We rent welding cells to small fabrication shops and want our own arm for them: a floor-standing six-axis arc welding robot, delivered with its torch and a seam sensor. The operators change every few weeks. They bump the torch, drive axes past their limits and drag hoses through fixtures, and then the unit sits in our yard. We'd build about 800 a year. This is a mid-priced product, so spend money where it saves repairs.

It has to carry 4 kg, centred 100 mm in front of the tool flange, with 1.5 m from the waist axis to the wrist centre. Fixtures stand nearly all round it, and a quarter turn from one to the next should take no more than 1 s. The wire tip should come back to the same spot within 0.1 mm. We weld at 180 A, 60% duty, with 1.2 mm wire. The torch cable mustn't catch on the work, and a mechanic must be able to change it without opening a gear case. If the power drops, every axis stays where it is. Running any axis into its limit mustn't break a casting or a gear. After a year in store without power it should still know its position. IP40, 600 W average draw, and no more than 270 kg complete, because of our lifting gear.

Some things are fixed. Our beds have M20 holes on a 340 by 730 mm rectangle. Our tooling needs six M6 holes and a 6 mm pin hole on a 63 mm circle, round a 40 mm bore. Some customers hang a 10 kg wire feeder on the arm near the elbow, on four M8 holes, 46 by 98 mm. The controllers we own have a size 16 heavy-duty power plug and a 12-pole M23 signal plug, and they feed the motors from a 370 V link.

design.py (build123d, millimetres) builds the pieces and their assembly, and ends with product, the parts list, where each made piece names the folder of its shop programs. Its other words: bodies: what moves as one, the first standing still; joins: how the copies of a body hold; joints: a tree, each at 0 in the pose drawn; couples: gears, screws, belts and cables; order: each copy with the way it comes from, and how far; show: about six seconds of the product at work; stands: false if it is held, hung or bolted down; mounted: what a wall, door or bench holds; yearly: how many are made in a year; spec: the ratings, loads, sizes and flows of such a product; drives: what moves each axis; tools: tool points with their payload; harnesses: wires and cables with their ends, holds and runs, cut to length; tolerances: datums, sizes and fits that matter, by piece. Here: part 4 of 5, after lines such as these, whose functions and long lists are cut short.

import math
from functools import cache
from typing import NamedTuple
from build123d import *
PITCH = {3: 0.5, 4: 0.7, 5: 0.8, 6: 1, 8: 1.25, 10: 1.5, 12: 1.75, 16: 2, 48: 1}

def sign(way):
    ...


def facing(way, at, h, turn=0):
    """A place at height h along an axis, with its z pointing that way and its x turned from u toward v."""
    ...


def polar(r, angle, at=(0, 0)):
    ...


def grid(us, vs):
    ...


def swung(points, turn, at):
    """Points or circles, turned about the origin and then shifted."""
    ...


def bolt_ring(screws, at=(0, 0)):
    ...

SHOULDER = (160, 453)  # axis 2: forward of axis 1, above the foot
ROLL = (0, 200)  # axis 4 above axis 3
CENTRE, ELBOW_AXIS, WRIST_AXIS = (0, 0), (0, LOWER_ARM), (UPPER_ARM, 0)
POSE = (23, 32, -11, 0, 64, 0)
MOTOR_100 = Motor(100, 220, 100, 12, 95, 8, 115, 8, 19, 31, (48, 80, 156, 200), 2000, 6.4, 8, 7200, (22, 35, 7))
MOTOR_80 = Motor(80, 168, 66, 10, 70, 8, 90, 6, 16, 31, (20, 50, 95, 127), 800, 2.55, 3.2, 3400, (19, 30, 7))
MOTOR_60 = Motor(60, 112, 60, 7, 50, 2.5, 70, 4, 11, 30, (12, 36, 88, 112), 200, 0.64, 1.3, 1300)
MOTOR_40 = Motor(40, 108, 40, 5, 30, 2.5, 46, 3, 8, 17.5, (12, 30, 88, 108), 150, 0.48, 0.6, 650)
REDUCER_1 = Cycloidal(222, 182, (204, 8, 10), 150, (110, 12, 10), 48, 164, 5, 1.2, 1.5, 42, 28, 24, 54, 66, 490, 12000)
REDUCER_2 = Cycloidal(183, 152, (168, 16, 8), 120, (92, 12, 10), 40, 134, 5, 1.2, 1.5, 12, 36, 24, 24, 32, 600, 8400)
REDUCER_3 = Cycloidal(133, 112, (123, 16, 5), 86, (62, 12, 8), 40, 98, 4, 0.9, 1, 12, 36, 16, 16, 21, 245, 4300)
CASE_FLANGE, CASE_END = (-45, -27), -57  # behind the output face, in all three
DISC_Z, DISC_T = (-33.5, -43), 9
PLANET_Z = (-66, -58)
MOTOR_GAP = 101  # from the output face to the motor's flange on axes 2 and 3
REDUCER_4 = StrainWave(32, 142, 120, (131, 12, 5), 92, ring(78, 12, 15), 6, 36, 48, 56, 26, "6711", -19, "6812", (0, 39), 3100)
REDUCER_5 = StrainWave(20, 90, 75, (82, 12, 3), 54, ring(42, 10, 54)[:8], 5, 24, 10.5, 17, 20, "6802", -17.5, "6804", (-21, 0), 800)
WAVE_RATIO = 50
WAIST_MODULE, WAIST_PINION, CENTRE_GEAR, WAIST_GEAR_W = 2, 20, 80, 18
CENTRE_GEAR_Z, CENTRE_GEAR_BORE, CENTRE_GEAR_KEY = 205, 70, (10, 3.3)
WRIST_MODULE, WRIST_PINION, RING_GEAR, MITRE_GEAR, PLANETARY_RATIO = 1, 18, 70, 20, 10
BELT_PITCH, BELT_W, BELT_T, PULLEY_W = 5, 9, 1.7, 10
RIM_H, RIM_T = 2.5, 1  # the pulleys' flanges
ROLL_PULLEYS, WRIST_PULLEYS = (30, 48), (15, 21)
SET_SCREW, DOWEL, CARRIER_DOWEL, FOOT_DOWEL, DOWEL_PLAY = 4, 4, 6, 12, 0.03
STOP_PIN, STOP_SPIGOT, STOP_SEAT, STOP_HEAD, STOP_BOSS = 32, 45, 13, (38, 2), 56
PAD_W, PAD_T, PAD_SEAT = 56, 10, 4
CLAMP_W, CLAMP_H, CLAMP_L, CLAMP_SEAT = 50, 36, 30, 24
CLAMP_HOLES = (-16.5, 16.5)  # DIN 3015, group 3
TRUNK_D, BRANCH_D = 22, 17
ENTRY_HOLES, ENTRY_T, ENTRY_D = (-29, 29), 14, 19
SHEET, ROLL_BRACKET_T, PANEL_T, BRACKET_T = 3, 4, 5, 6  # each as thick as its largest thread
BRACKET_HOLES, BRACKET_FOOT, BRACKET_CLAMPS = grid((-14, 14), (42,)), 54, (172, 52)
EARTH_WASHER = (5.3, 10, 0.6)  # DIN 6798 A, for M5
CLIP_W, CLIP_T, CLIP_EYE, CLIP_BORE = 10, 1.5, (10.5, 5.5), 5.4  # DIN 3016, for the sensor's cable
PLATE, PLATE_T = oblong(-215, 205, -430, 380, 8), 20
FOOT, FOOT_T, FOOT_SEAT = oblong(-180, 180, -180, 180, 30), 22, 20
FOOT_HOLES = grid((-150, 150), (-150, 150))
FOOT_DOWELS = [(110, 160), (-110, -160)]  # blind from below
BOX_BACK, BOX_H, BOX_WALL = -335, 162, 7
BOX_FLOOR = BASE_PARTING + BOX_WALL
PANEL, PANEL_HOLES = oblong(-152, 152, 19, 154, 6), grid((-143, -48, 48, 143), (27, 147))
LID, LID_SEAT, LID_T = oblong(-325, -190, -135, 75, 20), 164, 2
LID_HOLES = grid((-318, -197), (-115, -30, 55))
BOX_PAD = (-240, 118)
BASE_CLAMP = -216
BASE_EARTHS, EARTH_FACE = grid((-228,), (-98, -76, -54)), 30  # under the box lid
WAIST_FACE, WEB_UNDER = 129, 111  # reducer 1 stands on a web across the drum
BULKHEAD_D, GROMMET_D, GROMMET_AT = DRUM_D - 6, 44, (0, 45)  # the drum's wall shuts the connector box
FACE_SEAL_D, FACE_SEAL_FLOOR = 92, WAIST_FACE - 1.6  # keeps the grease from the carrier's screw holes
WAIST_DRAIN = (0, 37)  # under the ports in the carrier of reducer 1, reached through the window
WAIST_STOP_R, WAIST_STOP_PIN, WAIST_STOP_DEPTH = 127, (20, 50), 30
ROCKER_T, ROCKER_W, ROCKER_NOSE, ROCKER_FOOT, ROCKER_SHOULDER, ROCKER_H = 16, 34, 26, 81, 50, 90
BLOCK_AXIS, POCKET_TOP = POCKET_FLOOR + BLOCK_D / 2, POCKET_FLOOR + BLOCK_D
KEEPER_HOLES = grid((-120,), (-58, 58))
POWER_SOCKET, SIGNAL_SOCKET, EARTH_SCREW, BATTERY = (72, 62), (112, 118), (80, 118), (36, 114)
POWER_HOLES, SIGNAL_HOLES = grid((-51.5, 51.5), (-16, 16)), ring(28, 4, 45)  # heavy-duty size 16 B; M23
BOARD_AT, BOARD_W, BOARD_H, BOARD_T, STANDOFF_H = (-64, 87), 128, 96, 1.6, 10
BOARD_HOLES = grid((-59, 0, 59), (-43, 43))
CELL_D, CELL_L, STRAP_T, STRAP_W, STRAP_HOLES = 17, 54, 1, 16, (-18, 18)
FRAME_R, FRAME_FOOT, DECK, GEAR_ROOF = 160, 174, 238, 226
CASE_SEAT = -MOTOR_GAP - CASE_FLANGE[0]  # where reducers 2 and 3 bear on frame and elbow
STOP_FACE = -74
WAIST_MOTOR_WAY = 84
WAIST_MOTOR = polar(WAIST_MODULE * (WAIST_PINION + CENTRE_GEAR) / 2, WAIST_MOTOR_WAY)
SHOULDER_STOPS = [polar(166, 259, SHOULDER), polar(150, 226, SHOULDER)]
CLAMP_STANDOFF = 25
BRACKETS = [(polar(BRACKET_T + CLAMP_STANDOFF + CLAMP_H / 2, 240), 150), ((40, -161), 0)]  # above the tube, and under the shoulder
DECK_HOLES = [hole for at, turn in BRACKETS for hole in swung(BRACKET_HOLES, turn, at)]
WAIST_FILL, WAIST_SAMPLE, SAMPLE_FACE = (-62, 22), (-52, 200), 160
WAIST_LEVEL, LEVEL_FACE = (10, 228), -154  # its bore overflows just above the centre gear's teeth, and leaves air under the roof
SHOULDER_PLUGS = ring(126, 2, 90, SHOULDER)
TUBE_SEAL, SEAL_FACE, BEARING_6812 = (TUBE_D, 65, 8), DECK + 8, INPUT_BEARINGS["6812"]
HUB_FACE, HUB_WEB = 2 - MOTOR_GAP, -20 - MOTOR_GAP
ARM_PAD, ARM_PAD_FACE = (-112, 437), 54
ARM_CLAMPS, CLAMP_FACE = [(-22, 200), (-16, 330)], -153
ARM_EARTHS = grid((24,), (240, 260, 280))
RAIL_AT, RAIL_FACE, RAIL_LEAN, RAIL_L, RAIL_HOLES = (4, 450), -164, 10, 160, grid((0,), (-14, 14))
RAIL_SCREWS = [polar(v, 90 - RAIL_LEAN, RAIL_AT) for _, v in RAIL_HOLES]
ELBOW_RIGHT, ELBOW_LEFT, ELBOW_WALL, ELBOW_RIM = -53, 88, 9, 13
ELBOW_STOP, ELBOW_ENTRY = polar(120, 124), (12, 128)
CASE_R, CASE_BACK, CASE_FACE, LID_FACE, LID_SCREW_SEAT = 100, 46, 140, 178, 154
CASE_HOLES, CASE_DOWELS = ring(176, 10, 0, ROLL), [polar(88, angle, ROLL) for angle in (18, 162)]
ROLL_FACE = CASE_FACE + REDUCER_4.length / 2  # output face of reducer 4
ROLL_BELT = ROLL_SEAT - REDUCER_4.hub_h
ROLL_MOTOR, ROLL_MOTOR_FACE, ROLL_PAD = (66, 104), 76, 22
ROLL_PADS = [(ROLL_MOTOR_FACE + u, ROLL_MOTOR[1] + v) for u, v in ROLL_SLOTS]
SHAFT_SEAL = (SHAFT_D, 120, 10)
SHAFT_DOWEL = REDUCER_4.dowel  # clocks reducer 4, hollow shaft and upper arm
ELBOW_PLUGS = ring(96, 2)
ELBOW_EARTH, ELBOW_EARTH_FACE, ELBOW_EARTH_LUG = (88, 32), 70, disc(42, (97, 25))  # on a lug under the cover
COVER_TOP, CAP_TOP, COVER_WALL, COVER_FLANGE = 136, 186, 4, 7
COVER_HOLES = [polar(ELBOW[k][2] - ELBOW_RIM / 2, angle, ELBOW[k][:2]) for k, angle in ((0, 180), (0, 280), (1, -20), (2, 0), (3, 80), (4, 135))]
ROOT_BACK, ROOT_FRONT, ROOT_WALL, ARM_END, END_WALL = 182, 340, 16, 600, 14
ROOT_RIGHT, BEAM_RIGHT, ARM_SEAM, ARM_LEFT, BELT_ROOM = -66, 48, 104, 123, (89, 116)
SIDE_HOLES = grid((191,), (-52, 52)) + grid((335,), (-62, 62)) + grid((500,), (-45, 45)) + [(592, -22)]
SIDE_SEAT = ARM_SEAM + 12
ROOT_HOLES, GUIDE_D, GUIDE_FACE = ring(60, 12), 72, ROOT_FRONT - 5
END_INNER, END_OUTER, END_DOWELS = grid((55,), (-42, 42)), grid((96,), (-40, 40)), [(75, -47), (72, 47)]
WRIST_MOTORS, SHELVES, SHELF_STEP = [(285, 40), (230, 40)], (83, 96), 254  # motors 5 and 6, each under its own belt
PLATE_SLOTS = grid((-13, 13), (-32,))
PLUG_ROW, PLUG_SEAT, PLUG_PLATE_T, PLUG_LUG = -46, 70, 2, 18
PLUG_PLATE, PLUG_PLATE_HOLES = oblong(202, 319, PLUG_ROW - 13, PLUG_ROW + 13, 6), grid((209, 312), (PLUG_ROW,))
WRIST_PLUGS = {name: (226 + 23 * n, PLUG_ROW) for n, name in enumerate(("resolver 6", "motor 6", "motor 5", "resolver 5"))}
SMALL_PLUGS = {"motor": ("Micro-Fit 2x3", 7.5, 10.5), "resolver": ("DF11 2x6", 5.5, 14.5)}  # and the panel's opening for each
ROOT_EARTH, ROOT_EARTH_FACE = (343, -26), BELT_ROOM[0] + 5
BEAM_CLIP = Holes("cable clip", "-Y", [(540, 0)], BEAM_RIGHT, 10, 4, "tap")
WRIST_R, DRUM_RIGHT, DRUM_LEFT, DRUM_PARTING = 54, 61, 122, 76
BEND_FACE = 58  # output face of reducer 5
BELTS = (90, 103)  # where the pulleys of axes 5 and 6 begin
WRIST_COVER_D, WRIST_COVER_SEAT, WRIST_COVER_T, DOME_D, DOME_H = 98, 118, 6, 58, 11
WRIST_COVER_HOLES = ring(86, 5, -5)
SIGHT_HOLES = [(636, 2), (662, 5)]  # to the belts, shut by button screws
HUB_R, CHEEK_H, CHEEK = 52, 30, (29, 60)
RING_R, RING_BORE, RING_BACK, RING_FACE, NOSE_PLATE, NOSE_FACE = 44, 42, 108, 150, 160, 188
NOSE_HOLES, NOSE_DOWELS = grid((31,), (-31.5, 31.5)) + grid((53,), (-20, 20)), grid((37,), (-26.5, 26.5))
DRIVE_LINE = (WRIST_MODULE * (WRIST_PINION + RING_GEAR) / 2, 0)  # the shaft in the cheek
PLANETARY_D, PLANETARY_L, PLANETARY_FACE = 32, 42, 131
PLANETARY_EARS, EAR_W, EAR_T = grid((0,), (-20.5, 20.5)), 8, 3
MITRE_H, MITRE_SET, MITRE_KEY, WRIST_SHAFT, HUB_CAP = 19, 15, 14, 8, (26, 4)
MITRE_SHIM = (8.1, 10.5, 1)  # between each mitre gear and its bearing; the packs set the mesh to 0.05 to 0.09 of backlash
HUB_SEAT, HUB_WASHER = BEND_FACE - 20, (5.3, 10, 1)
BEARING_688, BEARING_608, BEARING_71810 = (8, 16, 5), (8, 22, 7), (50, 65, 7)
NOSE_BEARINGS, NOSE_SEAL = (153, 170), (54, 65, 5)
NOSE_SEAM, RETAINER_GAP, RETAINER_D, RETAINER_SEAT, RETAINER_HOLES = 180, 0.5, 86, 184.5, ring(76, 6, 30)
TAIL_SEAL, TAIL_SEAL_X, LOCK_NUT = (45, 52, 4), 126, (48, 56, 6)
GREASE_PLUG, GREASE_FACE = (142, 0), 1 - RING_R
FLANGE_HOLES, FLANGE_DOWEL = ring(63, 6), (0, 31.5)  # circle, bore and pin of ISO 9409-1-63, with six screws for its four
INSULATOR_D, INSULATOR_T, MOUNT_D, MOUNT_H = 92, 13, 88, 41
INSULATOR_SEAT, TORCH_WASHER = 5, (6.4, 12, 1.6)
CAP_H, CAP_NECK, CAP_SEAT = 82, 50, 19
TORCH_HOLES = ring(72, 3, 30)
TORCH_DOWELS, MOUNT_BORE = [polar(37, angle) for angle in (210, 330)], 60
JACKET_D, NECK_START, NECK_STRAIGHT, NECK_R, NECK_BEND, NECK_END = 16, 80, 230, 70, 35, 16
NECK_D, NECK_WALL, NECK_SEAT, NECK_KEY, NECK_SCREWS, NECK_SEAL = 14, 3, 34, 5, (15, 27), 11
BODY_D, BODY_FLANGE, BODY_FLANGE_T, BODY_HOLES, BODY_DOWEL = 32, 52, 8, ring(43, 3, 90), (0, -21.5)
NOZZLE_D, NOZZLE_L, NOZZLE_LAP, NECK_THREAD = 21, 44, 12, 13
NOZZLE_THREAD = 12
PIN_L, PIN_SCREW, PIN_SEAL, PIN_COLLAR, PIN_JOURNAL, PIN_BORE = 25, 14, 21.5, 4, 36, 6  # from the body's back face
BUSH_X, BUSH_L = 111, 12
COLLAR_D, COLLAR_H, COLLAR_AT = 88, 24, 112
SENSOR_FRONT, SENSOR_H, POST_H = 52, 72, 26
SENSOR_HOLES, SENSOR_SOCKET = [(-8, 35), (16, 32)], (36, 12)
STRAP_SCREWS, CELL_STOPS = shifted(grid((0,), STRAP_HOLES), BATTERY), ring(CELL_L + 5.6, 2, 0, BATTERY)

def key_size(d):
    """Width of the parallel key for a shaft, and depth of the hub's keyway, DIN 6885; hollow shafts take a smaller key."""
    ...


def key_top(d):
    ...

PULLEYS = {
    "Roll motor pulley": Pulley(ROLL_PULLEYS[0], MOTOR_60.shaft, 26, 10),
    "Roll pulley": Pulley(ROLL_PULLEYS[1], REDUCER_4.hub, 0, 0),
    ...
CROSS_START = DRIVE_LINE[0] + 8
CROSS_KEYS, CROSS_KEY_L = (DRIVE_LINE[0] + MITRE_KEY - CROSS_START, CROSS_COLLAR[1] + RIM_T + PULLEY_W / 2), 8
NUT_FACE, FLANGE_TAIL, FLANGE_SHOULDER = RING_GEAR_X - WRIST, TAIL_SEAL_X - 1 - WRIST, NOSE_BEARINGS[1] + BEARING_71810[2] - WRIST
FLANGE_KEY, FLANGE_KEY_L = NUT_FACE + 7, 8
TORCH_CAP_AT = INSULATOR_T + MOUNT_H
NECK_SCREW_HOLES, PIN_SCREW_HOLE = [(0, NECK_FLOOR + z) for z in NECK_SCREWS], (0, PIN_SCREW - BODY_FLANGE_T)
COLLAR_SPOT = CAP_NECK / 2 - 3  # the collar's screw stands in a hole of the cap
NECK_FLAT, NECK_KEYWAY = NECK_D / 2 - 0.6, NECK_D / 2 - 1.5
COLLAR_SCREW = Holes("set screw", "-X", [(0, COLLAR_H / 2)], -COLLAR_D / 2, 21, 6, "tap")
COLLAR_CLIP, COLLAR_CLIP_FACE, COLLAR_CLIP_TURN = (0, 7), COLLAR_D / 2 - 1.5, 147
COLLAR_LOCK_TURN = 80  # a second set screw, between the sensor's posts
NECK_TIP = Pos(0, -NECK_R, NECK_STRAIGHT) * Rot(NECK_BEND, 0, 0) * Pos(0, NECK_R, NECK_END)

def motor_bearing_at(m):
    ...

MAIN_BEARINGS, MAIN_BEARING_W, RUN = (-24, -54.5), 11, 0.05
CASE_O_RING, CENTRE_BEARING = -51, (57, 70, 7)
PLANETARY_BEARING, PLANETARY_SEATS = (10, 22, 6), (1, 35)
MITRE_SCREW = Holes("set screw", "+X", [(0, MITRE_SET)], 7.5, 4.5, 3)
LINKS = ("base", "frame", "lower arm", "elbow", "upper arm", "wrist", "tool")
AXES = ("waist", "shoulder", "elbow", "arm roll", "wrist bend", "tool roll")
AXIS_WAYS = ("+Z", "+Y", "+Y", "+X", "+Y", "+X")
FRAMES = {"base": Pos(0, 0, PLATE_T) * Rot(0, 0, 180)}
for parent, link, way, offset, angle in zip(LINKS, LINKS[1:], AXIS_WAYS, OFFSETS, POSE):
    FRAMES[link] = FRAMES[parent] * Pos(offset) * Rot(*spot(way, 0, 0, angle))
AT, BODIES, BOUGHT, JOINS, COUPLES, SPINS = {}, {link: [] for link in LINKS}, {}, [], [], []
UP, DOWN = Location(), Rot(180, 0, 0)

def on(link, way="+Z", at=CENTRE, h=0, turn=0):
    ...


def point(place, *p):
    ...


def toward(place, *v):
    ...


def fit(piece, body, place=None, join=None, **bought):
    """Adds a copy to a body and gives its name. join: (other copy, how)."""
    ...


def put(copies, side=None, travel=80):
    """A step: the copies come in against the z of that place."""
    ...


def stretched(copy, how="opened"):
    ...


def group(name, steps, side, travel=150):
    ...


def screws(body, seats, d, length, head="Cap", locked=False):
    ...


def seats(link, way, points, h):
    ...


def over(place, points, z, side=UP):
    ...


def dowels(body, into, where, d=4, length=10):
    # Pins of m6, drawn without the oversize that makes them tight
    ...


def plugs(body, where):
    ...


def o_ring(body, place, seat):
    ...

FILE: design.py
def lip_seal(body, place, size, into):
    # Drawn as fitted, without the oversize of its rim and the undersize of its lip
    name = "x".join(map(str, size))
    return put(fit(f"Lip seal {name}", body, place, (into, "press"), bought=f"radial shaft seal {name} FKM", material="rubber FKM", finish="black rubber", grams=size[1] * size[2] // 50), place)


def male(d, z0, z1):
    return {"male": True, "d": d, "pitch": PITCH[d], "from": [0, 0, z0], "to": [0, 0, z1]}


def female(points, d, z0, z1):
    return [{"male": False, "d": d, "pitch": PITCH[d], "from": [*at, z0], "to": [*at, z1]} for at in points]


def spin(body, carrier, place, drive, **couple):
    """A shaft that turns about the z of its place, and follows another joint."""
    SPINS.append({"name": body, "type": "hinge", "on": carrier, "moves": body, "at": point(place), "axis": toward(place)})
    COUPLES.append({"follows": body, "drive": drive, **couple})


def bearing_grams(bore, d, width):
    return width * (d ** 2 - bore ** 2) / 220


def bearing(name, size, place, outer, inner):
    bore, d, width = size

    def unit(share):
        kind = {71810: f"angular-contact ball bearing {name}, matched for light preload", 6812: f"ball bearing {name}-2RS, sealed and greased for life"}.get(name)
        grams = round(share * bearing_grams(*size))
        return dict(bought=f"{kind}, {bore}x{d}x{width}", material="bearing steel 100Cr6", finish="steel", grams=grams) if kind else dict(bought=f"BEARING {name}")

    return [fit(f"Bearing {name} outer ring", outer[0], place, outer[1:], **unit(0.7)), fit(f"Bearing {name} inner ring", inner[0], place, inner[1:], **unit(0.3))]


def standoffs(body, where, d, length):
    threads = [male(d, 0, -d - 2), *female([CENTRE], d, length, length - 2 * d - 2)]
    return put([fit(f"Standoff {d}x{length}", body, place, bought=f"hexagon standoff M{d} x {length}, male and female", material="free-cutting steel 11SMnPb30", finish="zinc steel",
                    grams=d * length // 11, threads=threads) for place in where], where[0], 30)


PAINT = "#dcdedb paint"


def motor(m, link, rotor, place, turn=0):
    unit = f"AC servo motor {m.watts} W, {m.torque} N m, {m.side} mm square, with resolver and 24 V holding brake {m.brake} N m, wound for a 370 V link" + ", plugs on leads" * (m is MOTOR_40) + ", FKM shaft seal" * bool(m.seal)

    def part(name, share, material, finish, body=link, at=place, **more):
        return fit(f"Motor {m.side} {name}", body, at, bought=unit, material=material, finish=finish, grams=round(share * m.grams), **more)

    shaft, shell = place * Rot(0, 0, turn), PAINT if m.side > 60 else "black paint"
    parts = [
        part("housing", 0.29, "aluminium A380", shell),
        part("stator", 0.23, "electrical steel M270-35A", "copper"),
        part("rotor", 0.21, "steel C45", "steel", rotor, shaft, threads=female([CENTRE], m.end_screw(), m.shaft_h, m.shaft_h - 12)),
        *(part("bearing", 0.013, "bearing steel 100Cr6", "steel", at=place * Pos(0, 0, z)) for z in motor_bearing_at(m)),
        part("brake", 0.105, "steel C45", "zinc steel"),
        part("brake disc", 0.005, "phenolic laminate", "black plastic", rotor, shaft),
        part("resolver", 0.035, "electrical steel M270-35A", "copper"),
        part("cover", 0.085, "aluminium A380", shell),
        part("terminal box", 0.014, "aluminium A380", shell),
    ]
    if m.seal:  # its lip faces the gear room
        parts.append(part("lip seal", 0.001, "rubber FKM", "black rubber", at=place * Pos(0, 0, m.spigot_h - m.seal[2]) * DOWN))
    return put(parts)


def cycloidal(k, c, place, case, carrier):
    """Reducer k: its cranks follow the input gear, and its discs orbit on them."""
    axis, name = AXES[k - 1], f"Reducer {k}"
    sense = round(Vector(toward(place)).dot(Vector(toward(on(LINKS[k], AXIS_WAYS[k - 1]))))) * (1 if carrier == LINKS[k] else -1)
    stand = place * Rot(0, 0, sense * POSE[k - 1])
    copies = [reducer_part(k, c, "pin housing", 0.305, case, place, finish=PAINT),
              reducer_part(k, c, "carrier", 0.37, carrier, stand, threads=female(bolt_ring(c.output_screws), c.output_screws[2], 0, -19)),
              *(reducer_part(k, c, "main bearing", 0.037, case, place * Pos(0, 0, z)) for z in MAIN_BEARINGS),
              reducer_part(k, c, "lip seal", 0.003, case, place * Pos(0, 0, -3), material="rubber FKM", finish="black rubber")]
    crank_turn = -c.pins * sense * POSE[k - 1]
    sun = "centre gear" if k == 1 else f"{axis} rotor"
    for n, at in enumerate(c.cranks(), 1):
        copies.append(reducer_part(k, c, "crankshaft", 0.016, f"{axis} crank {n}", stand * Pos(*at) * Rot(0, 0, crank_turn)))
        spin(f"{axis} crank {n}", carrier, stand * Pos(*at), sun, ratio=-c.pins / c.ratio(), between=[copies[-1], f"{name} input gear-1"], unit=True)
    for n, z in enumerate(DISC_Z, 1):
        throw = polar(c.throw, crank_turn + 180 * (n - 1))
        lobes = "A" if n == 1 else "B"
        copies.append(reducer_part(k, c, "cycloid disc", 0.087, f"{axis} disc {lobes}", stand * Pos(*throw, z) * Rot(0, 0, 180 * (n - 1))))
        spin(f"{axis} disc {lobes}", f"{axis} crank 1", stand * Pos(*c.cranks()[0]) * Pos(*throw, z), f"{axis} crank 1", ratio=-1, between=[copies[-1], f"{name} crankshaft-1"], unit=True)
    return put(copies)


def reducer_part(k, c, name, share, body, place, **more):
    unit = f"two-stage cycloidal reducer {c.ratio()}:1, {c.rated} N m, {c.flange} mm, with angular-contact main bearings"
    return fit(f"Reducer {k} {name}", body, place, **{**dict(bought=unit, material="bearing steel 100Cr6", finish="steel", grams=round(share * c.grams)), **more})


def strain_wave(k, w, place):
    unit = f"hollow strain wave reducer size {w.size}, {WAVE_RATIO}:1, with crossed roller bearing and two sealed input bearings"
    case, out, cam = LINKS[k - 1], LINKS[k], f"{AXES[k - 1]} wave generator"

    def part(name, share, body, at=place, **more):
        return fit(f"Reducer {k} {name}", body, at, **{**dict(bought=unit, material="alloy steel 42CrMo4", finish="steel", grams=round(share * w.grams)), **more})

    sense = round(Vector(toward(place)).dot(Vector(toward(on(out, AXIS_WAYS[k - 1])))))
    stand = place * Rot(0, 0, sense * POSE[k - 1])
    spin(cam, case, place, AXES[k - 1], ratio=-sense * WAVE_RATIO, between=[f"Reducer {k} wave generator-1", f"Reducer {k} flexspline-1"], unit=True)
    rings = [part(f"bearing {name} {side} ring", share * bearing_grams(*size) / w.grams, body, place * Pos(0, 0, z))
             for (name, size, z), seat in zip(w.bearings(), (out, case)) for side, share, body in (("outer", 0.7, seat), ("inner", 0.3, cam))]
    return put([part("circular spline", 0.59, case), part("crossed roller bearing", 0.017, case), part("lip seal", 0.003, case, place * Pos(0, 0, -3), material="rubber FKM", finish="black rubber"),
                part("output flange", 0.2, out, stand, threads=female(w.output_holes, w.output_screw, 0, -2 * w.output_screw)), part("flexspline", 0.016, out), part("wave generator", 0.14, cam), *rings])


def pulley_on(piece, body, place, side):
    """A pulley, and the set screw over its key."""
    p = PULLEYS[piece]
    return [put(fit(piece, body, place), side), *(screws(body, [place * facing("+X", hole.points[0], key_top(p.bore) + 4)], SET_SCREW, 4, "Set") for hole in p.set_screws())]


def key_in(body, shaft, d, z, length):
    w = key_size(d)[0]
    place = shaft * facing("+X", (0, z), key_top(d) - w)
    return put(fit(f"Parallel key {w}x{length}", body, place, bought=f"parallel key DIN 6885 A {w} x {w} x {length}", material="steel C45", finish="steel", grams=round(w * w * length / 130, 1)), place, 6)


def carrier_dowel(k, c, body, place):
    return dowels(body, f"Reducer {k} carrier-1", [place * Pos(0, c.dowel, -6)], CARRIER_DOWEL, 12)


def earth_screws(link, where):
    return [put([fit("Earth washer", link, place, bought="serrated lock washer DIN 6798 A 5.3", material="spring steel", finish="zinc steel", grams=0.3) for place in where], where[0], 20),
            put([fit("Earth screw", link, place * Pos(0, 0, EARTH_WASHER[2]), bought="ISO4762 M5x8", finish="zinc steel") for place in where], where[0], 20)]


def mitre_on(body, place):
    shims = fit("Mitre shims", body, place * Pos(0, 0, MITRE_H - MITRE_SHIM[2]), bought="pack of shim rings 8 x 10.5, chosen from 0.6 to 1.4 in steps of 0.02", grams=0.3, **STEEL)
    gear = fit("Mitre gear", body, place, bought="hardened mitre gear, module 1, 20 teeth", material="alloy steel 42CrMo4", finish="blackened steel", grams=14,
               threads=[{"male": False, "d": 3, "pitch": PITCH[3], "from": [MITRE_SCREW.top, 0, MITRE_SET], "to": [key_top(WRIST_SHAFT), 0, MITRE_SET]}])
    return [put(shims, place * DOWN), key_in(body, place, WRIST_SHAFT, MITRE_KEY, CROSS_KEY_L), put(gear, place * DOWN),
            screws(body, [place * facing("+X", (0, MITRE_SET), key_top(WRIST_SHAFT) + 3)], 3, 3, "Set")]


def belt(piece, link, way, a, b, h, counts):
    length = BELT_PITCH * round((2 * math.dist(a, b) + BELT_PITCH * sum(counts) / 2) / BELT_PITCH)
    place = on(link, way, a, h, math.degrees(math.atan2(b[1] - a[1], b[0] - a[0])))
    return stretched(fit(piece, link, place, bought=f"toothed belt HTD {length}-5M-{BELT_W}", material="rubber CR", finish="black rubber", grams=length // 30), "wound")


def stop(link, place):
    pin = fit("Stop pin", link, place)
    steps = [put(pin), put(fit("Stop buffer", link, place, (pin, "press")), place * DOWN)]
    return [*group(pin.lower(), steps, place, 80), screws(link, [place * Pos(0, 0, STOP_SEAT)], 8, 70, locked=True)]


def clamp(link, place, bore):
    name = fit(f"Cable clamp {bore}", link, place, bought=f"split cable clamp DIN 3015, group 3, rubber lined for {bore} mm", material="PP", finish="light grey plastic", grams=30)
    return [put(name, place, 20), screws(link, over(place, grid(CLAMP_HOLES, (0,)), CLAMP_SEAT), 6, 30, locked=True)]


def clip(link, place):
    name = fit("Cable clip", link, place, bought="P-clip DIN 3016, steel with silicone lining, for 5 to 6 mm", material="steel DC01", finish="zinc steel", grams=4)
    return [put(name, place, 20), screws(link, [place * Pos(0, 0, CLIP_T)], 4, 10, "Button")]


def entry(place):
    name = fit("Cable entry", "elbow", place, bought="split cable entry with strain relief, 17 to 19 mm", material="PA6", finish="black plastic", grams=35)
    return [put(name, place, 20), screws("elbow", over(place, grid(ENTRY_HOLES, (0,)), ENTRY_T), 5, 20, locked=True)]


def buffer_pad(link, place):
    return [put(fit("Buffer pad", link, place), place), screws(link, [place * Pos(0, 0, PAD_SEAT)], 6, 12, "Button")]


def main_motor(k, m, c, link):
    """Motor 2 or 3 with the reducer's input gear keyed and screwed to its shaft."""
    place, rotor = MOTORS[k], f"{AXES[k - 1]} rotor"
    sense = -1 if k == 2 else 1
    gear = REDUCERS[k] * Rot(0, 0, sense * c.ratio() * POSE[k - 1])
    keyed = toward(place.inverse() * gear, 1, 0, 0)
    spin(rotor, link, REDUCERS[k], AXES[k - 1], ratio=sense * c.ratio(), between=[f"Reducer {k} input gear-1", f"Reducer {k} carrier-1"], unit=True)
    return [*group(f"motor {k}", [
        motor(m, link, rotor, place, math.degrees(math.atan2(keyed[1], keyed[0]))),
        o_ring(link, place * Pos(0, 0, 4), m.spigot),
        put(reducer_part(k, c, "input gear", 0.014, rotor, gear), place),
        screws(rotor, [gear * Pos(0, 0, PLANET_Z[1])], 5, 20, locked=True),
    ], place * DOWN), screws(link, over(place, m.holes(), -m.flange, DOWN), m.screw, 25 if k == 2 else 20)]


def wrist_motor(k):
    place, rotor = MOTORS[k], f"{AXES[k - 1]} rotor"
    plate = on("upper arm", "-Y", WRIST_MOTORS[k - 5], SHELVES[k - 5] + SHEET)
    end = place * Pos(0, 0, BELTS[k - 5] + RIM_T + PULLEY_W - SHELVES[k - 5])
    return [*group(f"motor {k}", [
        motor(MOTOR_40, "upper arm", rotor, place),
        put(fit("Motor plate", "upper arm", plate), place),
        screws("upper arm", over(place, MOTOR_40.holes(), -MOTOR_40.flange, DOWN), 3, 8, locked=True),
        *pulley_on("Wrist motor pulley", rotor, end * DOWN, place),
        put(fit("Motor pulley disc", rotor, end), place),
        screws(rotor, [end * Pos(0, 0, RIM_T)], MOTOR_40.end_screw(), 8, "Button"),
    ], place), screws("upper arm", over(plate, PLATE_SLOTS, 0, DOWN), 5, 12, "Button")]


MOTORS = {1: on("frame", "-Z", WAIST_MOTOR, DECK, 180), 2: on("frame", "-Y", SHOULDER, 0, 270), 3: on("elbow", "-Y", turn=90),
          4: on("elbow", "+X", ROLL_MOTOR, ROLL_MOTOR_FACE, 90), 5: on("upper arm", "+Y", WRIST_MOTORS[0], SHELVES[0]), 6: on("upper arm", "+Y", WRIST_MOTORS[1], SHELVES[1])}
REDUCERS = {1: on("frame", "-Z", h=WAIST_FACE), 2: on("frame", "-Y", SHOULDER, -MOTOR_GAP), 3: on("elbow", "-Y", h=-MOTOR_GAP),
            4: on("elbow", "+X", ROLL, ROLL_FACE), 5: on("upper arm", "-Y", WRIST_AXIS, BEND_FACE)}
CENTRE_TURN = REDUCER_1.ratio() * POSE[0]
CENTRE_WHEEL = REDUCERS[1] * Rot(0, 0, CENTRE_TURN)
PINION_TURN = -WAIST_MOTOR_WAY - (CENTRE_TURN + WAIST_MOTOR_WAY) * CENTRE_GEAR / WAIST_PINION + 180 / WAIST_PINION
PINION_END = MOTORS[1] * Rot(0, 0, PINION_TURN) * Pos(0, 0, MOTOR_80.shaft_h)
CROSS = on("upper arm", "+Y", WRIST_AXIS, 0, 180)
CHEEK_SHAFT = on("wrist", "+X", DRIVE_LINE, 0, 180 / MITRE_GEAR + POSE[4])
CHEEK_PINION = on("wrist", "+X", DRIVE_LINE, 0, 180 / WRIST_PINION)
# Built to order by a gearbox maker for low backlash, with a case that slides in and is screwed down by two ears; no catalogue model is drawn
# Axis 6 asks 2.7 N m of it as rated and 5.3 at peak, where the drive limits the current; the brake slips at 8.4. A bearing in the flange housing carries the pinion's far end.
PLANETARY = dict(bought=f"two-stage planetary gearbox {PLANETARY_RATIO}:1, {PLANETARY_D} mm, 7 N m rated, 12 at peak, with ball bearings and long input shaft", material="alloy steel 42CrMo4", finish="steel")
PLANETARY_AT = Pos(0, 0, PLANETARY_FACE - PLANETARY_L)
STEEL = dict(material="spring steel", finish="blackened steel")
TOOL = on("tool", "+X")
TORCH_BODY, NECK = TOOL * Pos(0, 0, TORCH_CAP_AT), TOOL * Pos(0, 0, NECK_START)
TORCH_TIP = NECK * NECK_TIP
POWER_PIN, SWIVEL = TORCH_BODY * Pos(0, 0, -BODY_FLANGE_T) * DOWN, "rotary connector of a MIG torch cable, 200 A, with slip contact and passage for gas and wire"
PANEL_AT = on("base", "+X", h=BOX_BACK - PANEL_T)
BOARD = PANEL_AT * Pos(*BOARD_AT, PANEL_T + STANDOFF_H)
SOCKETS = [PANEL_AT * Pos(*at) * DOWN for at in (POWER_SOCKET, SIGNAL_SOCKET)]
FRAME_BRACKETS = [on("frame", "+Z", at, DECK, turn) for at, turn in BRACKETS]
RAIL_PLACE = on("lower arm", "-Y", RAIL_AT, RAIL_FACE, 90 - RAIL_LEAN)
CLAMPS = [on("base", "+Z", (BASE_CLAMP, 0), BOX_FLOOR, 90), *(place * facing("-Y", (0, z), -BRACKET_T - off) for place, z, off in zip(FRAME_BRACKETS, BRACKET_CLAMPS, (CLAMP_STANDOFF, 0))),
          *(on("lower arm", "-Y", at, CLAMP_FACE) for at in ARM_CLAMPS), RAIL_PLACE * Pos(RAIL_L, 0, BRACKET_T) * Rot(0, 0, -90)]
ENTRIES = [on("elbow", "-Y", ELBOW_ENTRY, CASE_SEAT), on("elbow", "-X", ROLL, CASE_BACK)]
ROLL_BRACKET = FRAMES["elbow"] * Location(Plane((ROLL_MOTOR_FACE, ROLL_PAD, ROLL_MOTOR[1]), x_dir=(0, 0, -1), z_dir=(0, 1, 0)))

ORDER = [
    # Axis 1
    put(fit("Base", "base")),
    put(fit("Cable tube", "base", on("base", h=WEB_UNDER), ("Base-1", "press")), on("base", "-Z"), 260),
    o_ring("base", on("base", h=(WAIST_FACE + FACE_SEAL_FLOOR) / 2), FACE_SEAL_D),
    *group("waist stop", [
        put(fit("Stop rocker", "base", on("base", "+Y", (-WAIST_STOP_R, ROCKER_FOOT), -ROCKER_T / 2, 90))),
        *(put(fit("Rocker buffer", "base", on("base", way, (-WAIST_STOP_R, BLOCK_AXIS), sign(way) * ROCKER_T / 2)), on("base", way)) for way in ("+Y", "-Y")),
    ], on("base")),
    put(fit("Rocker keeper", "base", on("base", h=POCKET_TOP)), on("base")),
    screws("base", seats("base", "+Z", KEEPER_HOLES, POCKET_TOP + SHEET), 6, 12, "Button"),
    *group("turning frame", [
        put(fit("Turning frame", "frame")),
        {**lip_seal("frame", on("frame", h=SEAL_FACE), TUBE_SEAL, "Turning frame-1"), "from": toward(REDUCERS[1])},
        *group("reducer 1", [
            put([*cycloidal(1, REDUCER_1, REDUCERS[1], "frame", "base")["put"], reducer_part(1, REDUCER_1, "input gear", 0.05, "centre gear", CENTRE_WHEEL)]),
            o_ring("frame", REDUCERS[1] * Pos(0, 0, CASE_O_RING), REDUCER_1.body),
            carrier_dowel(1, REDUCER_1, "base", on("base", "-Z", h=WAIST_FACE)),
            put(fit("Centre gear", "centre gear", CENTRE_WHEEL * Pos(0, 0, WAIST_FACE - CENTRE_GEAR_Z - WAIST_GEAR_W), ("Reducer 1 input gear-1", "press")), on("frame")),
            put(bearing(6812, BEARING_6812, on("frame", h=GEAR_ROOF), ("frame", "Turning frame-1", "press"), ("centre gear", "Reducer 1 input gear-1", "press")), on("frame")),
        ], REDUCERS[1]),
        screws("frame", over(REDUCERS[1], bolt_ring(REDUCER_1.case_screws), CASE_FLANGE[1]), 10, 35),
        dowels("frame", "Turning frame-1", [on("frame", "-Z", (WAIST_STOP_R, 0), FRAME_FOOT + WAIST_STOP_DEPTH)], *WAIST_STOP_PIN),
    ], on("base"), 200),
    screws("base", seats("base", "-Z", bolt_ring(REDUCER_1.output_screws), WEB_UNDER), 10, 35),
    plugs("base", [on("base", "-Z", WAIST_DRAIN, WEB_UNDER)]),
    *group("plate", [
        put(fit("Mounting plate", "base", on("base", h=-PLATE_T))),
        dowels("base", "Mounting plate-1", seats("base", "+Z", FOOT_DOWELS, -14), FOOT_DOWEL, 24),
    ], on("base", "-Z"), 80),  # it is the robot that is lowered on to the plate
    put([fit("Foot washer", "base", place, bought="ISO7089 M16", finish="blackened steel") for place in seats("base", "+Z", FOOT_HOLES, FOOT_SEAT)], on("base"), 580),
    put([fit("Foot bolt", "base", place, bought="ISO4017 M16x40", finish="blackened steel") for place in seats("base", "+Z", FOOT_HOLES, FOOT_SEAT + 3)], on("base"), 620),
    put([fit(piece, "frame", place) for piece, place in zip(("Waist bracket", "Cable bracket"), FRAME_BRACKETS)], on("frame")),
    screws("frame", seats("frame", "+Z", DECK_HOLES, DECK + BRACKET_T), 6, 12, "Button"),
    standoffs("frame", over(CLAMPS[1], grid(CLAMP_HOLES, (0,)), -CLAMP_STANDOFF), 6, CLAMP_STANDOFF),
    *clamp("frame", CLAMPS[1], TRUNK_D),
    *group("motor 1", [
        motor(MOTOR_80, "frame", "waist rotor", MOTORS[1], PINION_TURN),
        o_ring("frame", MOTORS[1] * Pos(0, 0, 4), MOTOR_80.spigot),
        put(fit("Waist pinion", "waist rotor", PINION_END * DOWN), MOTORS[1]),
        put(fit("End washer", "waist rotor", PINION_END, bought="shaft end washer 5.5 x 24 x 2", grams=7, **STEEL), MOTORS[1]),
        screws("waist rotor", [PINION_END * Pos(0, 0, 2)], 5, 12, "Button"),
    ], on("frame"), 360),
    screws("frame", over(MOTORS[1], MOTOR_80.holes(), -MOTOR_80.flange, DOWN), 6, 20, locked=True),  # the compound also seals the two holes that open into the gear room
    plugs("frame", [on("frame", "+Z", WAIST_FILL, DECK)]),
    plugs("frame", [on("frame", "+Y", WAIST_SAMPLE, SAMPLE_FACE)]),
    plugs("frame", [on("frame", "-Y", WAIST_LEVEL, LEVEL_FACE)]),

    # Axis 2
    *group("reducer 2", [cycloidal(2, REDUCER_2, REDUCERS[2], "frame", "lower arm"), o_ring("frame", REDUCERS[2] * Pos(0, 0, CASE_O_RING), REDUCER_2.body)], REDUCERS[2]),
    screws("frame", over(REDUCERS[2], bolt_ring(REDUCER_2.case_screws), CASE_FLANGE[1]), 8, 35),
    carrier_dowel(2, REDUCER_2, "lower arm", on("lower arm", "-Y", h=-MOTOR_GAP)),
    plugs("frame", seats("frame", "+Y", SHOULDER_PLUGS, 0)),
    *main_motor(2, MOTOR_100, REDUCER_2, "frame"),
    *(step for at in SHOULDER_STOPS for step in stop("frame", on("frame", "-Y", at, STOP_FACE))),
    put(fit("Lower arm", "lower arm"), REDUCERS[2], 8),
    screws("lower arm", seats("lower arm", "-Y", bolt_ring(REDUCER_2.output_screws), HUB_WEB), 10, 35),
    *buffer_pad("lower arm", on("lower arm", "+X", ARM_PAD, ARM_PAD_FACE)),

    # Axes 3 and 4, built on the bench
    *group("elbow", [
        put(fit("Elbow housing", "elbow")),
        *group("reducer 3", [cycloidal(3, REDUCER_3, REDUCERS[3], "elbow", "lower arm"), o_ring("elbow", REDUCERS[3] * Pos(0, 0, CASE_O_RING), REDUCER_3.body)], REDUCERS[3]),
        screws("elbow", over(REDUCERS[3], bolt_ring(REDUCER_3.case_screws), CASE_FLANGE[1]), 5, 30),
        carrier_dowel(3, REDUCER_3, "lower arm", on("lower arm", "-Y", ELBOW_AXIS, -MOTOR_GAP)),
        plugs("elbow", seats("elbow", "+Y", ELBOW_PLUGS, 0)),
        *main_motor(3, MOTOR_80, REDUCER_3, "elbow"),
        *stop("elbow", on("elbow", "-Y", ELBOW_STOP, STOP_FACE)),
        *group("reducer 4", [
            strain_wave(4, REDUCER_4, REDUCERS[4]),
            *pulley_on("Roll pulley", "arm roll wave generator", on("elbow", "+X", ROLL, ROLL_BELT), REDUCERS[4] * DOWN),
        ], REDUCERS[4]),
        screws("elbow", over(REDUCERS[4], bolt_ring(REDUCER_4.case_screws), -REDUCER_4.length / 2), 5, 30),
        *group("motor 4", [
            motor(MOTOR_60, "elbow", "arm roll rotor", MOTORS[4]),
            put(fit("Motor bracket", "elbow", ROLL_BRACKET), MOTORS[4]),
            screws("elbow", over(MOTORS[4], MOTOR_60.holes(), -MOTOR_60.flange, DOWN), 4, 12, locked=True),
            *pulley_on("Roll motor pulley", "arm roll rotor", MOTORS[4] * Pos(0, 0, ROLL_BELT + PULLEY_W - ROLL_MOTOR_FACE) * DOWN, MOTORS[4]),
        ], on("elbow", "+Y")),
        screws("elbow", seats("elbow", "+Y", ROLL_PADS, ROLL_PAD + ROLL_BRACKET_T), 5, 12, "Button"),
        belt("Roll belt", "elbow", "+X", ROLL_MOTOR, ROLL, ROLL_BELT + 0.5, ROLL_PULLEYS),
        *group("hollow shaft", [  # its dowel is pressed in on the bench, and slips into the reducer's slot
            put(fit("Hollow shaft", "upper arm", on("upper arm", "+X", h=ROLL_FACE))),
            dowels("upper arm", "Hollow shaft-1", [on("upper arm", "-X", SHAFT_DOWEL, ROLL_FACE + 6)]),
        ], REDUCERS[4]),
        screws("upper arm", seats("upper arm", "+X", REDUCER_4.output_holes, ROOT_BACK - 9), 6, 25),
        dowels("elbow", "Elbow housing-1", seats("elbow", "+X", CASE_DOWELS, CASE_FACE - 6)),
        put(fit("Gear case lid", "elbow"), REDUCERS[4]),
        screws("elbow", seats("elbow", "+X", CASE_HOLES, LID_SCREW_SEAT), 6, 25),
        lip_seal("elbow", on("elbow", "+X", ROLL, LID_FACE), SHAFT_SEAL, "Gear case lid-1"),
        *entry(ENTRIES[0]),
        *entry(ENTRIES[1]),
    ], on("elbow", "+Y")),
    screws("lower arm", seats("lower arm", "-Y", bolt_ring(REDUCER_3.output_screws, ELBOW_AXIS), HUB_WEB), 8, 35),

    # Upper arm and axis 5
    *group("upper arm", [put(fit("Upper arm", "upper arm")), dowels("upper arm", "Upper arm-1", [on("upper arm", "-X", SHAFT_DOWEL, ROOT_BACK + 6)])], REDUCERS[4]),

    screws("upper arm", seats("upper arm", "+X", ROOT_HOLES, ROOT_BACK + ROOT_WALL), 6, 25),
    put(fit("Hose guide", "upper arm", on("upper arm", "+X", h=GUIDE_FACE), ("Upper arm-1", "press")), REDUCERS[4]),
    dowels("upper arm", "Upper arm-1", seats("upper arm", "+X", END_DOWELS, ARM_END - 6)),
    put(fit("Wrist housing", "upper arm"), REDUCERS[4]),
    screws("upper arm", seats("upper arm", "+X", END_INNER, ARM_END + END_WALL), 6, 25),
    screws("upper arm", seats("upper arm", "-X", END_OUTER, ARM_END - END_WALL), 6, 25),
    *group("reducer 5", [
        strain_wave(5, REDUCER_5, REDUCERS[5]),
        put(fit("Bend pulley disc", "wrist bend wave generator", on("upper arm", "+Y", WRIST_AXIS, BELTS[0])), CROSS),
        *pulley_on("Bend pulley", "wrist bend wave generator", on("upper arm", "+Y", WRIST_AXIS, BELTS[0] + RIM_T), CROSS),
    ], REDUCERS[5]),
    screws("upper arm", over(REDUCERS[5], bolt_ring(REDUCER_5.case_screws), -REDUCER_5.length / 2), 3, 20),
    *group("cross shaft", [
        put(fit("Cross shaft", "cross shaft", CROSS * Pos(0, 0, CROSS_START))),
        # This bearing slides into the reducer by hand, up to a shoulder that takes the mitre gear's thrust; oil-proof retaining compound (Loctite 641) holds its outer ring
        put(bearing(688, BEARING_688, CROSS * Pos(0, 0, DRIVE_LINE[0] + MITRE_H), ("wrist", "Reducer 5 output flange-1", "glue"), ("cross shaft",)), REDUCERS[5]),
        *mitre_on("cross shaft", CROSS * Pos(0, 0, DRIVE_LINE[0])),
    ], REDUCERS[5]),
    put(fit("Cross pulley disc", "cross shaft", CROSS * Pos(0, 0, BELTS[1])), CROSS),
    key_in("cross shaft", AT["Cross shaft-1"], WRIST_SHAFT, CROSS_KEYS[1], CROSS_KEY_L),
    *pulley_on("Cross shaft pulley", "cross shaft", CROSS * Pos(0, 0, BELTS[1] + RIM_T), CROSS),

    # Wrist body and axis 6
    *group("wrist", [
        put(fit("Wrist body", "wrist")),
        dowels("wrist", "Wrist body-1", [on("wrist", "+Y", REDUCER_5.dowel, BEND_FACE - 6)]),
        *group("cheek shaft", [
            put([fit("Planetary housing", "wrist", on("wrist", "+X", DRIVE_LINE) * PLANETARY_AT, grams=95, **PLANETARY),
                 fit("Planetary input", "cheek shaft", CHEEK_SHAFT * PLANETARY_AT, grams=55, **PLANETARY),
                 fit("Planetary output", "wrist pinion", CHEEK_PINION * PLANETARY_AT, grams=75, **PLANETARY),
                 *(fit(f"Planetary bearing {side} ring", body, CHEEK_SHAFT * PLANETARY_AT * Pos(0, 0, z), grams=grams, **PLANETARY)
                   for z, shaft in zip(PLANETARY_SEATS, ("cheek shaft", "wrist pinion")) for side, body, grams in (("outer", "wrist", 7), ("inner", shaft, 3)))]),
            # The gearbox's own bearings bear no pressing: the 608 and the keyed pinion slide up to their shoulders, and retaining compound (Loctite 641 and 648) takes up the play
            put(bearing(608, BEARING_608, CHEEK_SHAFT * Pos(0, 0, MITRE_H), ("wrist",), ("cheek shaft", "Planetary input-1", "glue")), TOOL * DOWN),
            *mitre_on("cheek shaft", CHEEK_SHAFT),
            put(fit("Wrist pinion", "wrist pinion", CHEEK_PINION * Pos(0, 0, RING_FACE - 1) * DOWN, ("Planetary output-1", "glue")), TOOL),
        ], TOOL),
        screws("wrist", seats("wrist", "+X", swung(PLANETARY_EARS, 0, DRIVE_LINE), PLANETARY_FACE), 4, 12, locked=True),
        {**lip_seal("wrist", on("wrist", "-X", h=TAIL_SEAL_X), TAIL_SEAL, "Wrist body-1"), "from": toward(TOOL)},
        dowels("wrist", "Wrist body-1", seats("wrist", "+X", NOSE_DOWELS, RING_FACE - 6)),
        *group("flange cartridge", [
            put(fit("Flange housing", "wrist")),
            put(bearing(688, BEARING_688, CHEEK_PINION * Pos(0, 0, RING_FACE), ("wrist", "Flange housing-1", "press"), ("wrist pinion",)), TOOL * DOWN),
            put(bearing(71810, BEARING_71810, on("wrist", "+X", h=NOSE_BEARINGS[0]), ("wrist", "Flange housing-1", "press"), ("tool", "Tool flange-1", "press")), TOOL),
            put([fit("Outer spacer", "wrist", on("wrist", "+X", h=NOSE_BEARINGS[0] + BEARING_71810[2])), fit("Inner spacer", "tool", on("wrist", "+X", h=NOSE_BEARINGS[0] + BEARING_71810[2]))], TOOL),
            put(bearing(71810, BEARING_71810, on("wrist", "+X", h=NOSE_BEARINGS[1]), ("wrist", "Flange housing-1", "press"), ("tool", "Tool flange-1", "press")), TOOL),
            put(fit("Bearing retainer", "wrist", on("wrist", "+X", h=NOSE_FACE)), TOOL),
            screws("wrist", seats("wrist", "+X", RETAINER_HOLES, RETAINER_SEAT), 3, 10, locked=True),
            lip_seal("wrist", on("wrist", "+X", h=NOSE_FACE), NOSE_SEAL, "Bearing retainer-1"),
            *group("tool flange", [put(fit("Tool flange", "tool", TOOL)), dowels("tool", "Tool flange-1", over(TOOL, [FLANGE_DOWEL], -6), 6, 12)], TOOL, 80),
            key_in("tool", TOOL, BEARING_71810[0], FLANGE_KEY, FLANGE_KEY_L),
            put(fit("Ring gear", "tool", TOOL * Pos(0, 0, NUT_FACE), ("Tool flange-1", "press")), TOOL * DOWN),
            put(fit("Lock nut", "tool", TOOL * Pos(0, 0, NUT_FACE) * DOWN), TOOL * DOWN),  # set with locking compound
        ], TOOL),
        screws("wrist", seats("wrist", "+X", NOSE_HOLES, NOSE_PLATE), 4, 20),
        screws("wrist", seats("wrist", "-Y", [GREASE_PLUG], GREASE_FACE), 5, 6, "Button"),
    ], REDUCERS[5]),
    put([fit("Hub washer", "wrist", place, bought="ISO7089 M5", finish="zinc steel") for place in seats("wrist", "-Y", REDUCER_5.output_holes, HUB_SEAT)], REDUCERS[5], 20),
    screws("wrist", seats("wrist", "-Y", REDUCER_5.output_holes, HUB_SEAT - HUB_WASHER[2]), REDUCER_5.output_screw, 30, locked=True),
    put(fit("Hub cap", "wrist", on("wrist", "+Y", h=CHEEK[0]), ("Wrist body-1", "press"), bought="sealing cap 26 x 4 NBR", material="rubber NBR", finish=PAINT, grams=4), REDUCERS[5]),  # drawn as squeezed
    *wrist_motor(5),
    *wrist_motor(6),
    belt("Bend belt", "upper arm", "+Y", WRIST_MOTORS[0], WRIST_AXIS, BELTS[0] + 1.5, WRIST_PULLEYS),
    belt("Tool belt", "upper arm", "+Y", WRIST_MOTORS[1], WRIST_AXIS, BELTS[1] + 1.5, WRIST_PULLEYS),
    put(fit("Plug plate", "upper arm", on("upper arm", "-Y", h=PLUG_SEAT + PLUG_PLATE_T)), CROSS),
    screws("upper arm", seats("upper arm", "+Y", PLUG_PLATE_HOLES, PLUG_SEAT + PLUG_PLATE_T), 5, 12, "Button"),
    *group("wrist cover", [
        put(fit("Wrist cover", "upper arm", on("upper arm", "+Y", WRIST_AXIS, WRIST_COVER_SEAT, -10))),
        put(bearing(688, BEARING_688, CROSS * Pos(0, 0, WRIST_COVER_SEAT), ("upper arm", "Wrist cover-1", "press"), ("cross shaft",)), REDUCERS[5]),
    ], CROSS),
    screws("upper arm", over(AT["Wrist cover-1"], WRIST_COVER_HOLES, 3), 4, 10, "Button"),
    screws("upper arm", seats("upper arm", "+Y", SIGHT_HOLES, DRUM_LEFT), 5, 6, "Button"),

    # Connector panel, harness clamps and covers
    *clamp("base", CLAMPS[0], TRUNK_D),
    *clamp("frame", CLAMPS[2], BRANCH_D),
    put(fit("Cable rail", "lower arm", RAIL_PLACE), RAIL_PLACE),
    screws("lower arm", seats("lower arm", "-Y", RAIL_SCREWS, RAIL_FACE - BRACKET_T), 6, 16, "Button"),
    *(step for place in CLAMPS[3:] for step in clamp("lower arm", place, BRANCH_D)),
    *earth_screws("lower arm", seats("lower arm", "-Y", ARM_EARTHS, CLAMP_FACE)),
    *earth_screws("elbow", seats("elbow", "+Y", [ELBOW_EARTH], ELBOW_EARTH_FACE)),
    *earth_screws("upper arm", seats("upper arm", "+Y", [ROOT_EARTH], ROOT_EARTH_FACE)),
    *earth_screws("base", seats("base", "+Z", BASE_EARTHS, EARTH_FACE)),
    *group("connector panel", [
        put(fit("Connector panel", "base", PANEL_AT)),
        put(fit("Power socket", "base", SOCKETS[0], bought="heavy-duty bulkhead socket size 16 B, 40 crimp contacts of 2.5 mm and a leading PE contact, 500 V 16 A", material="aluminium A380", finish="grey paint", grams=190), SOCKETS[0]),
        screws("base", over(SOCKETS[0], POWER_HOLES, 4), 4, 8),
        put(fit("Signal socket", "base", SOCKETS[1], bought="M23 flange socket, 12 poles", material="zinc", finish="nickel", grams=45), SOCKETS[1]),
        screws("base", over(SOCKETS[1], SIGNAL_HOLES, 3), 3, 8),
        standoffs("base", over(BOARD, BOARD_HOLES, -STANDOFF_H), 3, STANDOFF_H),
        put(fit("Measuring board", "base", BOARD), BOARD),
        screws("base", over(BOARD, BOARD_HOLES, BOARD_T), 3, 8),
        put(fit("Battery", "base", PANEL_AT * Pos(*BATTERY, PANEL_T + CELL_D / 2) * facing("+X", CENTRE, -CELL_L / 2),
                bought="backup battery pack, lithium 3.6 V 2.6 Ah, not rechargeable, in a plastic case with leads", material="PP", finish="black plastic", grams=24), BOARD),
        put(fit("Battery strap", "base", PANEL_AT * Pos(*BATTERY, PANEL_T)), BOARD),
        screws("base", over(PANEL_AT, STRAP_SCREWS, PANEL_T + STRAP_T) + over(PANEL_AT, CELL_STOPS, PANEL_T), 3, 5, locked=True),
        *earth_screws("base", over(PANEL_AT, [EARTH_SCREW], PANEL_T)),
    ], SOCKETS[0]),
    put(fit("Grommet", "base", on("base", "-X", GROMMET_AT, -BULKHEAD_D / 2), ("Base-1", "snap"), bought="split grommet for a 44 hole, groove 11, bore 23",
            material="rubber NBR", finish="black rubber", grams=24), SOCKETS[0], 20),
    screws("base", over(PANEL_AT, PANEL_HOLES, 0, DOWN), 5, 12, "Button"),

    # Torch and sensor
    put(fit("Insulating disc", "tool", TOOL), TOOL),
    put([fit("Torch washer", "tool", place, bought="ISO7089 M6", finish="zinc steel") for place in over(TOOL, FLANGE_HOLES, INSULATOR_SEAT)], TOOL),
    screws("tool", over(TOOL, FLANGE_HOLES, INSULATOR_SEAT + TORCH_WASHER[2]), 6, 16),
    *group("torch mount", [
        put(fit("Torch mount", "tool", TOOL * Pos(0, 0, INSULATOR_T))),
        *(dowels("tool", "Torch mount-1", over(TOOL, TORCH_DOWELS, z, side)) for z, side in ((INSULATOR_T + 6, DOWN), (TORCH_CAP_AT - 6, UP))),
    ], TOOL),
    *group("torch cap", [
        put(fit("Torch body", "tool", TORCH_BODY)),
        dowels("tool", "Torch body-1", over(TORCH_BODY, [BODY_DOWEL], -6)),
        dowels("tool", "Torch body-1", [NECK * facing("-X", (0, NECK_KEY), -NECK_KEYWAY - 0.1)], DOWEL, 8),
        o_ring("tool", NECK * Pos(0, 0, -0.8), NECK_SEAL),
        put(fit("Torch cap", "tool", TORCH_BODY), TOOL),
        screws("tool", over(TORCH_BODY, BODY_HOLES, -BODY_FLANGE_T, DOWN), 4, 20),
    ], TOOL),
    screws("tool", over(AT["Torch cap-1"], TORCH_HOLES, CAP_SEAT), 5, 70),
    *group("sensor", [
        put(fit("Seam sensor", "tool", TOOL * Pos(0, 0, COLLAR_AT + COLLAR_H + POST_H), bought="laser seam sensor 24 V 5 W with M8 socket", material="aluminium 6061-T6", finish="aluminium",
                grams=260, threads=female(SENSOR_HOLES, 5, 0, 12))),
        put([fit("Sensor post", "tool", place) for place in over(TOOL, SENSOR_HOLES, COLLAR_AT + COLLAR_H)], TOOL * DOWN),
        put(fit("Sensor collar", "tool", TOOL * Pos(0, 0, COLLAR_AT)), TOOL * DOWN),
        screws("tool", over(TOOL, SENSOR_HOLES, COLLAR_AT, DOWN), 5, 60),
    ], TOOL),
    screws("tool", [AT["Sensor collar-1"] * facing("-X", COLLAR_SCREW.points[0], -COLLAR_SPOT - 20)], 6, 20, "Set"),
    screws("tool", [AT["Sensor collar-1"] * Rot(0, 0, COLLAR_LOCK_TURN) * facing("+X", COLLAR_SCREW.points[0], CAP_NECK / 2 + 16)], 6, 16, "Set"),
    *group("neck", [
        put(fit("Torch neck", "tool", NECK)),
        {"put": [fit("Neck jacket", "tool", NECK, bought="glass-braid silicone sleeve 14 x 1, 250 C", material="silicone", finish="dark grey rubber", flexible=True, grams=16)], "along": "Torch neck-1"},
        stretched(fit("Neck liner", "tool", NECK, bought="coiled neck liner with insulating skin and inlet funnel, 1.6 x 4, for 1.2 mm wire", flexible=True, grams=28, **STEEL), "threaded"),
    ], TOOL, 240),
    screws("tool", [NECK * facing("-X", (0, z), -NECK_FLAT - 8) for z in NECK_SCREWS], 6, 8, "Set"),
    put(fit("Contact tip", "tool", TORCH_TIP, bought="contact tip 1.2 mm with gas diffuser, M10", material="copper", finish="copper", grams=18,
            threads=[male(10, 0, -10), male(NOZZLE_THREAD, 0, NOZZLE_THREAD)]), TORCH_TIP),
    put(fit("Gas nozzle", "tool", TORCH_TIP * Pos(0, 0, -NOZZLE_LAP), bought="screw-on gas nozzle with insulating insert, M12", material="copper", finish="nickel", grams=55,
            threads=female([CENTRE], NOZZLE_THREAD, NOZZLE_LAP, NOZZLE_LAP + NOZZLE_THREAD)), TORCH_TIP),
    *group("rotary connector", [  # it comes crimped on the torch cable
        put([fit("Power pin", "tool", POWER_PIN, bought=SWIVEL, material="brass C360", finish="brass", grams=75),
             fit("Swivel sleeve", "wrist", POWER_PIN, ("Swivel bush-1", "press"), bought=SWIVEL, material="copper", finish="black plastic", grams=240)]),
        o_ring("tool", POWER_PIN * Pos(0, 0, -PIN_SEAL), NECK_D),
        put(fit("Swivel bush", "wrist", on("wrist", "+X", h=BUSH_X), ("Wrist body-1", "press")), TOOL, 170),
    ], TOOL * DOWN, 170),
    screws("tool", [TORCH_BODY * facing("-X", PIN_SCREW_HOLE, -NECK_FLAT - 8)], 6, 8, "Set"),
    *clip("upper arm", on("upper arm", "-Y", BEAM_CLIP.points[0], BEAM_RIGHT, 90)),
    *clip("tool", AT["Sensor collar-1"] * Rot(0, 0, COLLAR_CLIP_TURN) * facing("+X", COLLAR_CLIP, COLLAR_CLIP_FACE, 180)),

    # Covers
    put(fit("Arm cover", "upper arm"), CROSS),
    screws("upper arm", seats("upper arm", "+Y", SIDE_HOLES, SIDE_SEAT), 4, 20),
    put(fit("Elbow cover", "elbow"), on("elbow", "+Y"), 120),
    screws("elbow", seats("elbow", "+Y", COVER_HOLES, ELBOW_LEFT + COVER_FLANGE), 5, 16),
    put(fit("Box lid", "base", on("base", h=LID_SEAT)), on("base")),
    screws("base", seats("base", "+Z", LID_HOLES, LID_SEAT + LID_T), 5, 12, "Button"),
    *buffer_pad("base", on("base", "+Z", BOX_PAD, BOX_H)),
]

# The gears and belts between the motors and the reducers
spin("centre gear", "frame", REDUCERS[1], "waist", ratio=REDUCER_1.ratio(), between=["Reducer 1 input gear-1", "Reducer 1 carrier-1"], unit=True)
spin("waist rotor", "frame", MOTORS[1], "centre gear", ratio=-CENTRE_GEAR / WAIST_PINION, between=["Waist pinion-1", "Centre gear-1"])
spin("arm roll rotor", "elbow", MOTORS[4], "arm roll wave generator", between=["Roll motor pulley-1", "Roll pulley-1"], belt="Roll belt-1")
spin("wrist bend rotor", "upper arm", MOTORS[5], "wrist bend wave generator", between=["Wrist motor pulley-1", "Bend pulley-1"], belt="Bend belt-1")
spin("wrist pinion", "wrist", CHEEK_PINION, "tool roll", ratio=-RING_GEAR / WRIST_PINION, between=["Wrist pinion-1", "Ring gear-1"])
spin("cheek shaft", "wrist", CHEEK_SHAFT, "wrist pinion", ratio=PLANETARY_RATIO, between=["Planetary input-1", "Planetary output-1"], unit=True)
# Bending the wrist turns this shaft too, and motor 6 runs along with it; the couples follow axis 6 alone
spin("cross shaft", "wrist", CROSS, "cheek shaft", ratio=-1, between=["Mitre gear-1", "Mitre gear-2"])
spin("tool roll rotor", "upper arm", MOTORS[6], "cross shaft", between=["Wrist motor pulley-2", "Cross shaft pulley-1"], belt="Tool belt-1")

# ---------------------------------------------------------------- Wiring
# The arm is fed from the controller's cabinet, which holds the fuses, and whose stop circuit cuts the drives and lets the brakes fall in.
#   Six drives on a 370 V link -> power socket -> U, V, W and earth of each motor: 4.5, 8.6, 4.5, 1.5, 1.2 and 1.2 A, three times that at peak, but 20 A for motor 2;
#     each phase of motor 2, and its earth, has two contacts and two wires; motors 5 and 6 have leads to the plug plate
#   Protective earth -> leading PE contact of the power socket -> base -> lower arm -> elbow and upper arm, in 4 mm2, and from the base to the connector panel
#   24 V brake output, 3 A -> power socket -> a pair to each brake, 0.5 A at most
#   24 V logic supply, 0.3 A, and RS-422 -> signal socket -> measuring board -> four screened pairs to each resolver and thermistor
#   3.6 V backup battery -> fuse and two blocking diodes in series on the measuring board
#   Welding set, 180 A at 60% duty, with wire and gas -> torch package -> rotary connector;  sensor's controller, 24 V 0.2 A and RS-485 -> sensor cable

MOTOR_WIRES = {1: (18, 4.5), 2: (18, 4.3), 3: (18, 4.5), 4: (24, 1.5), 5: (24, 1.2), 6: (24, 1.2)}  # AWG, amps in each wire
SECOND_CONTACTS, BONDING, MOTOR_LEAD = (37, 38, 39, 40), "4 mm2 flex green-yellow", 180
CORE_COLOURS = ("white", "brown", "green", "yellow", "grey", "pink", "blue", "red")
M23_PINS = (1, 2, 6, 3, 4, 5)  # U, V, W, earth and brake in an M23 power plug, 5 + PE, whose third contact is the earth
SENSOR_CORES = (("SENSOR+24V", "brown"), ("A", "white"), ("SENSOR0V", "blue"), ("B", "black"))  # pins 1 to 4 of an M8 plug, IEC 60947-5-2


def resolver_nets(k):
    """Four twisted pairs, each with the drain wire of its screen."""
    return "EXC+", "EXC-", "SCREEN", f"SIN{k}+", f"SIN{k}-", "SCREEN", f"COS{k}+", f"COS{k}-", "SCREEN", f"TEMP{k}", "GND", "SCREEN"


def led(link, *points):
    return [point(FRAMES[link], *p) for p in points]


def plug(copy, by, place, **more):
    return {"on": copy, "by": by, "at": point(place), "out": toward(place), "row": toward(place, 0, 1, 0), **more}


def motor_plugs(k, m, copy, power, signal):
    h, w, near, _ = m.box
    return {f"{name} {k}": plug(f"Motor {m.side} terminal box-{copy}", by, MOTORS[k] * Pos(m.side / 2 + 0.6 * h, side * w / 4, -near), keyed="by length and label")
            for name, by, side in (("motor", power, 1), ("resolver", signal, -1))}


def motor_wires(k):
    gauge, amps = MOTOR_WIRES[k]
    leads = [*((f"{phase}{k}", f"AWG{gauge} flex 600 V {colour}", amps) for phase, colour in zip("UVW", ("brown", "black", "grey"))),
             ("PE", f"AWG{gauge} flex 600 V green-yellow", 0), (f"BRAKE{k}+", f"AWG{max(gauge, 22)} flex red", 0.5), (f"BRAKE{k}-", f"AWG{max(gauge, 22)} flex blue", 0.5)]
    wires = [[net, f"power.{6 * k - 6 + pin}", f"motor {k}.{M23_PINS[pin - 1] if k == 2 else pin}", size, load] for pin, (net, size, load) in enumerate(leads, 1)]
    return wires + [[net, f"power.{pin}", *rest] for pin, (net, _, *rest) in zip(SECOND_CONTACTS, wires) if k == 2]


def resolver_pairs(ref, n, k):
    """Thin pairs that lie loose in the bundle bear the twist of axes 1 and 4."""
    colours = [colour for pair in zip(CORE_COLOURS[::2], CORE_COLOURS[1::2]) for colour in (*pair, "black")]
    cores = [[net, str(12 * n + pin), str(pin), colour, 0.05] for pin, (net, colour) in enumerate(zip(resolver_nets(k), colours), 1)]
    return [{"kind": "3x0.08 screened robot cable, a twisted pair and its drain", "d": 2.1, "from": ref, "to": f"resolver {k}", "cores": cores[first:first + 3]} for first in range(0, 12, 3)]


def plate_plug(name, way, mate):
    """One half of a pair in the plug plate: the harness's from behind, the motor's from the cover's side."""
    return plug("Plug plate-1", SMALL_PLUGS[name.split()[0]][0], on("upper arm", way, WRIST_PLUGS[name], PLUG_SEAT + PLUG_PLATE_T), mates=mate, keyed="by length and label")
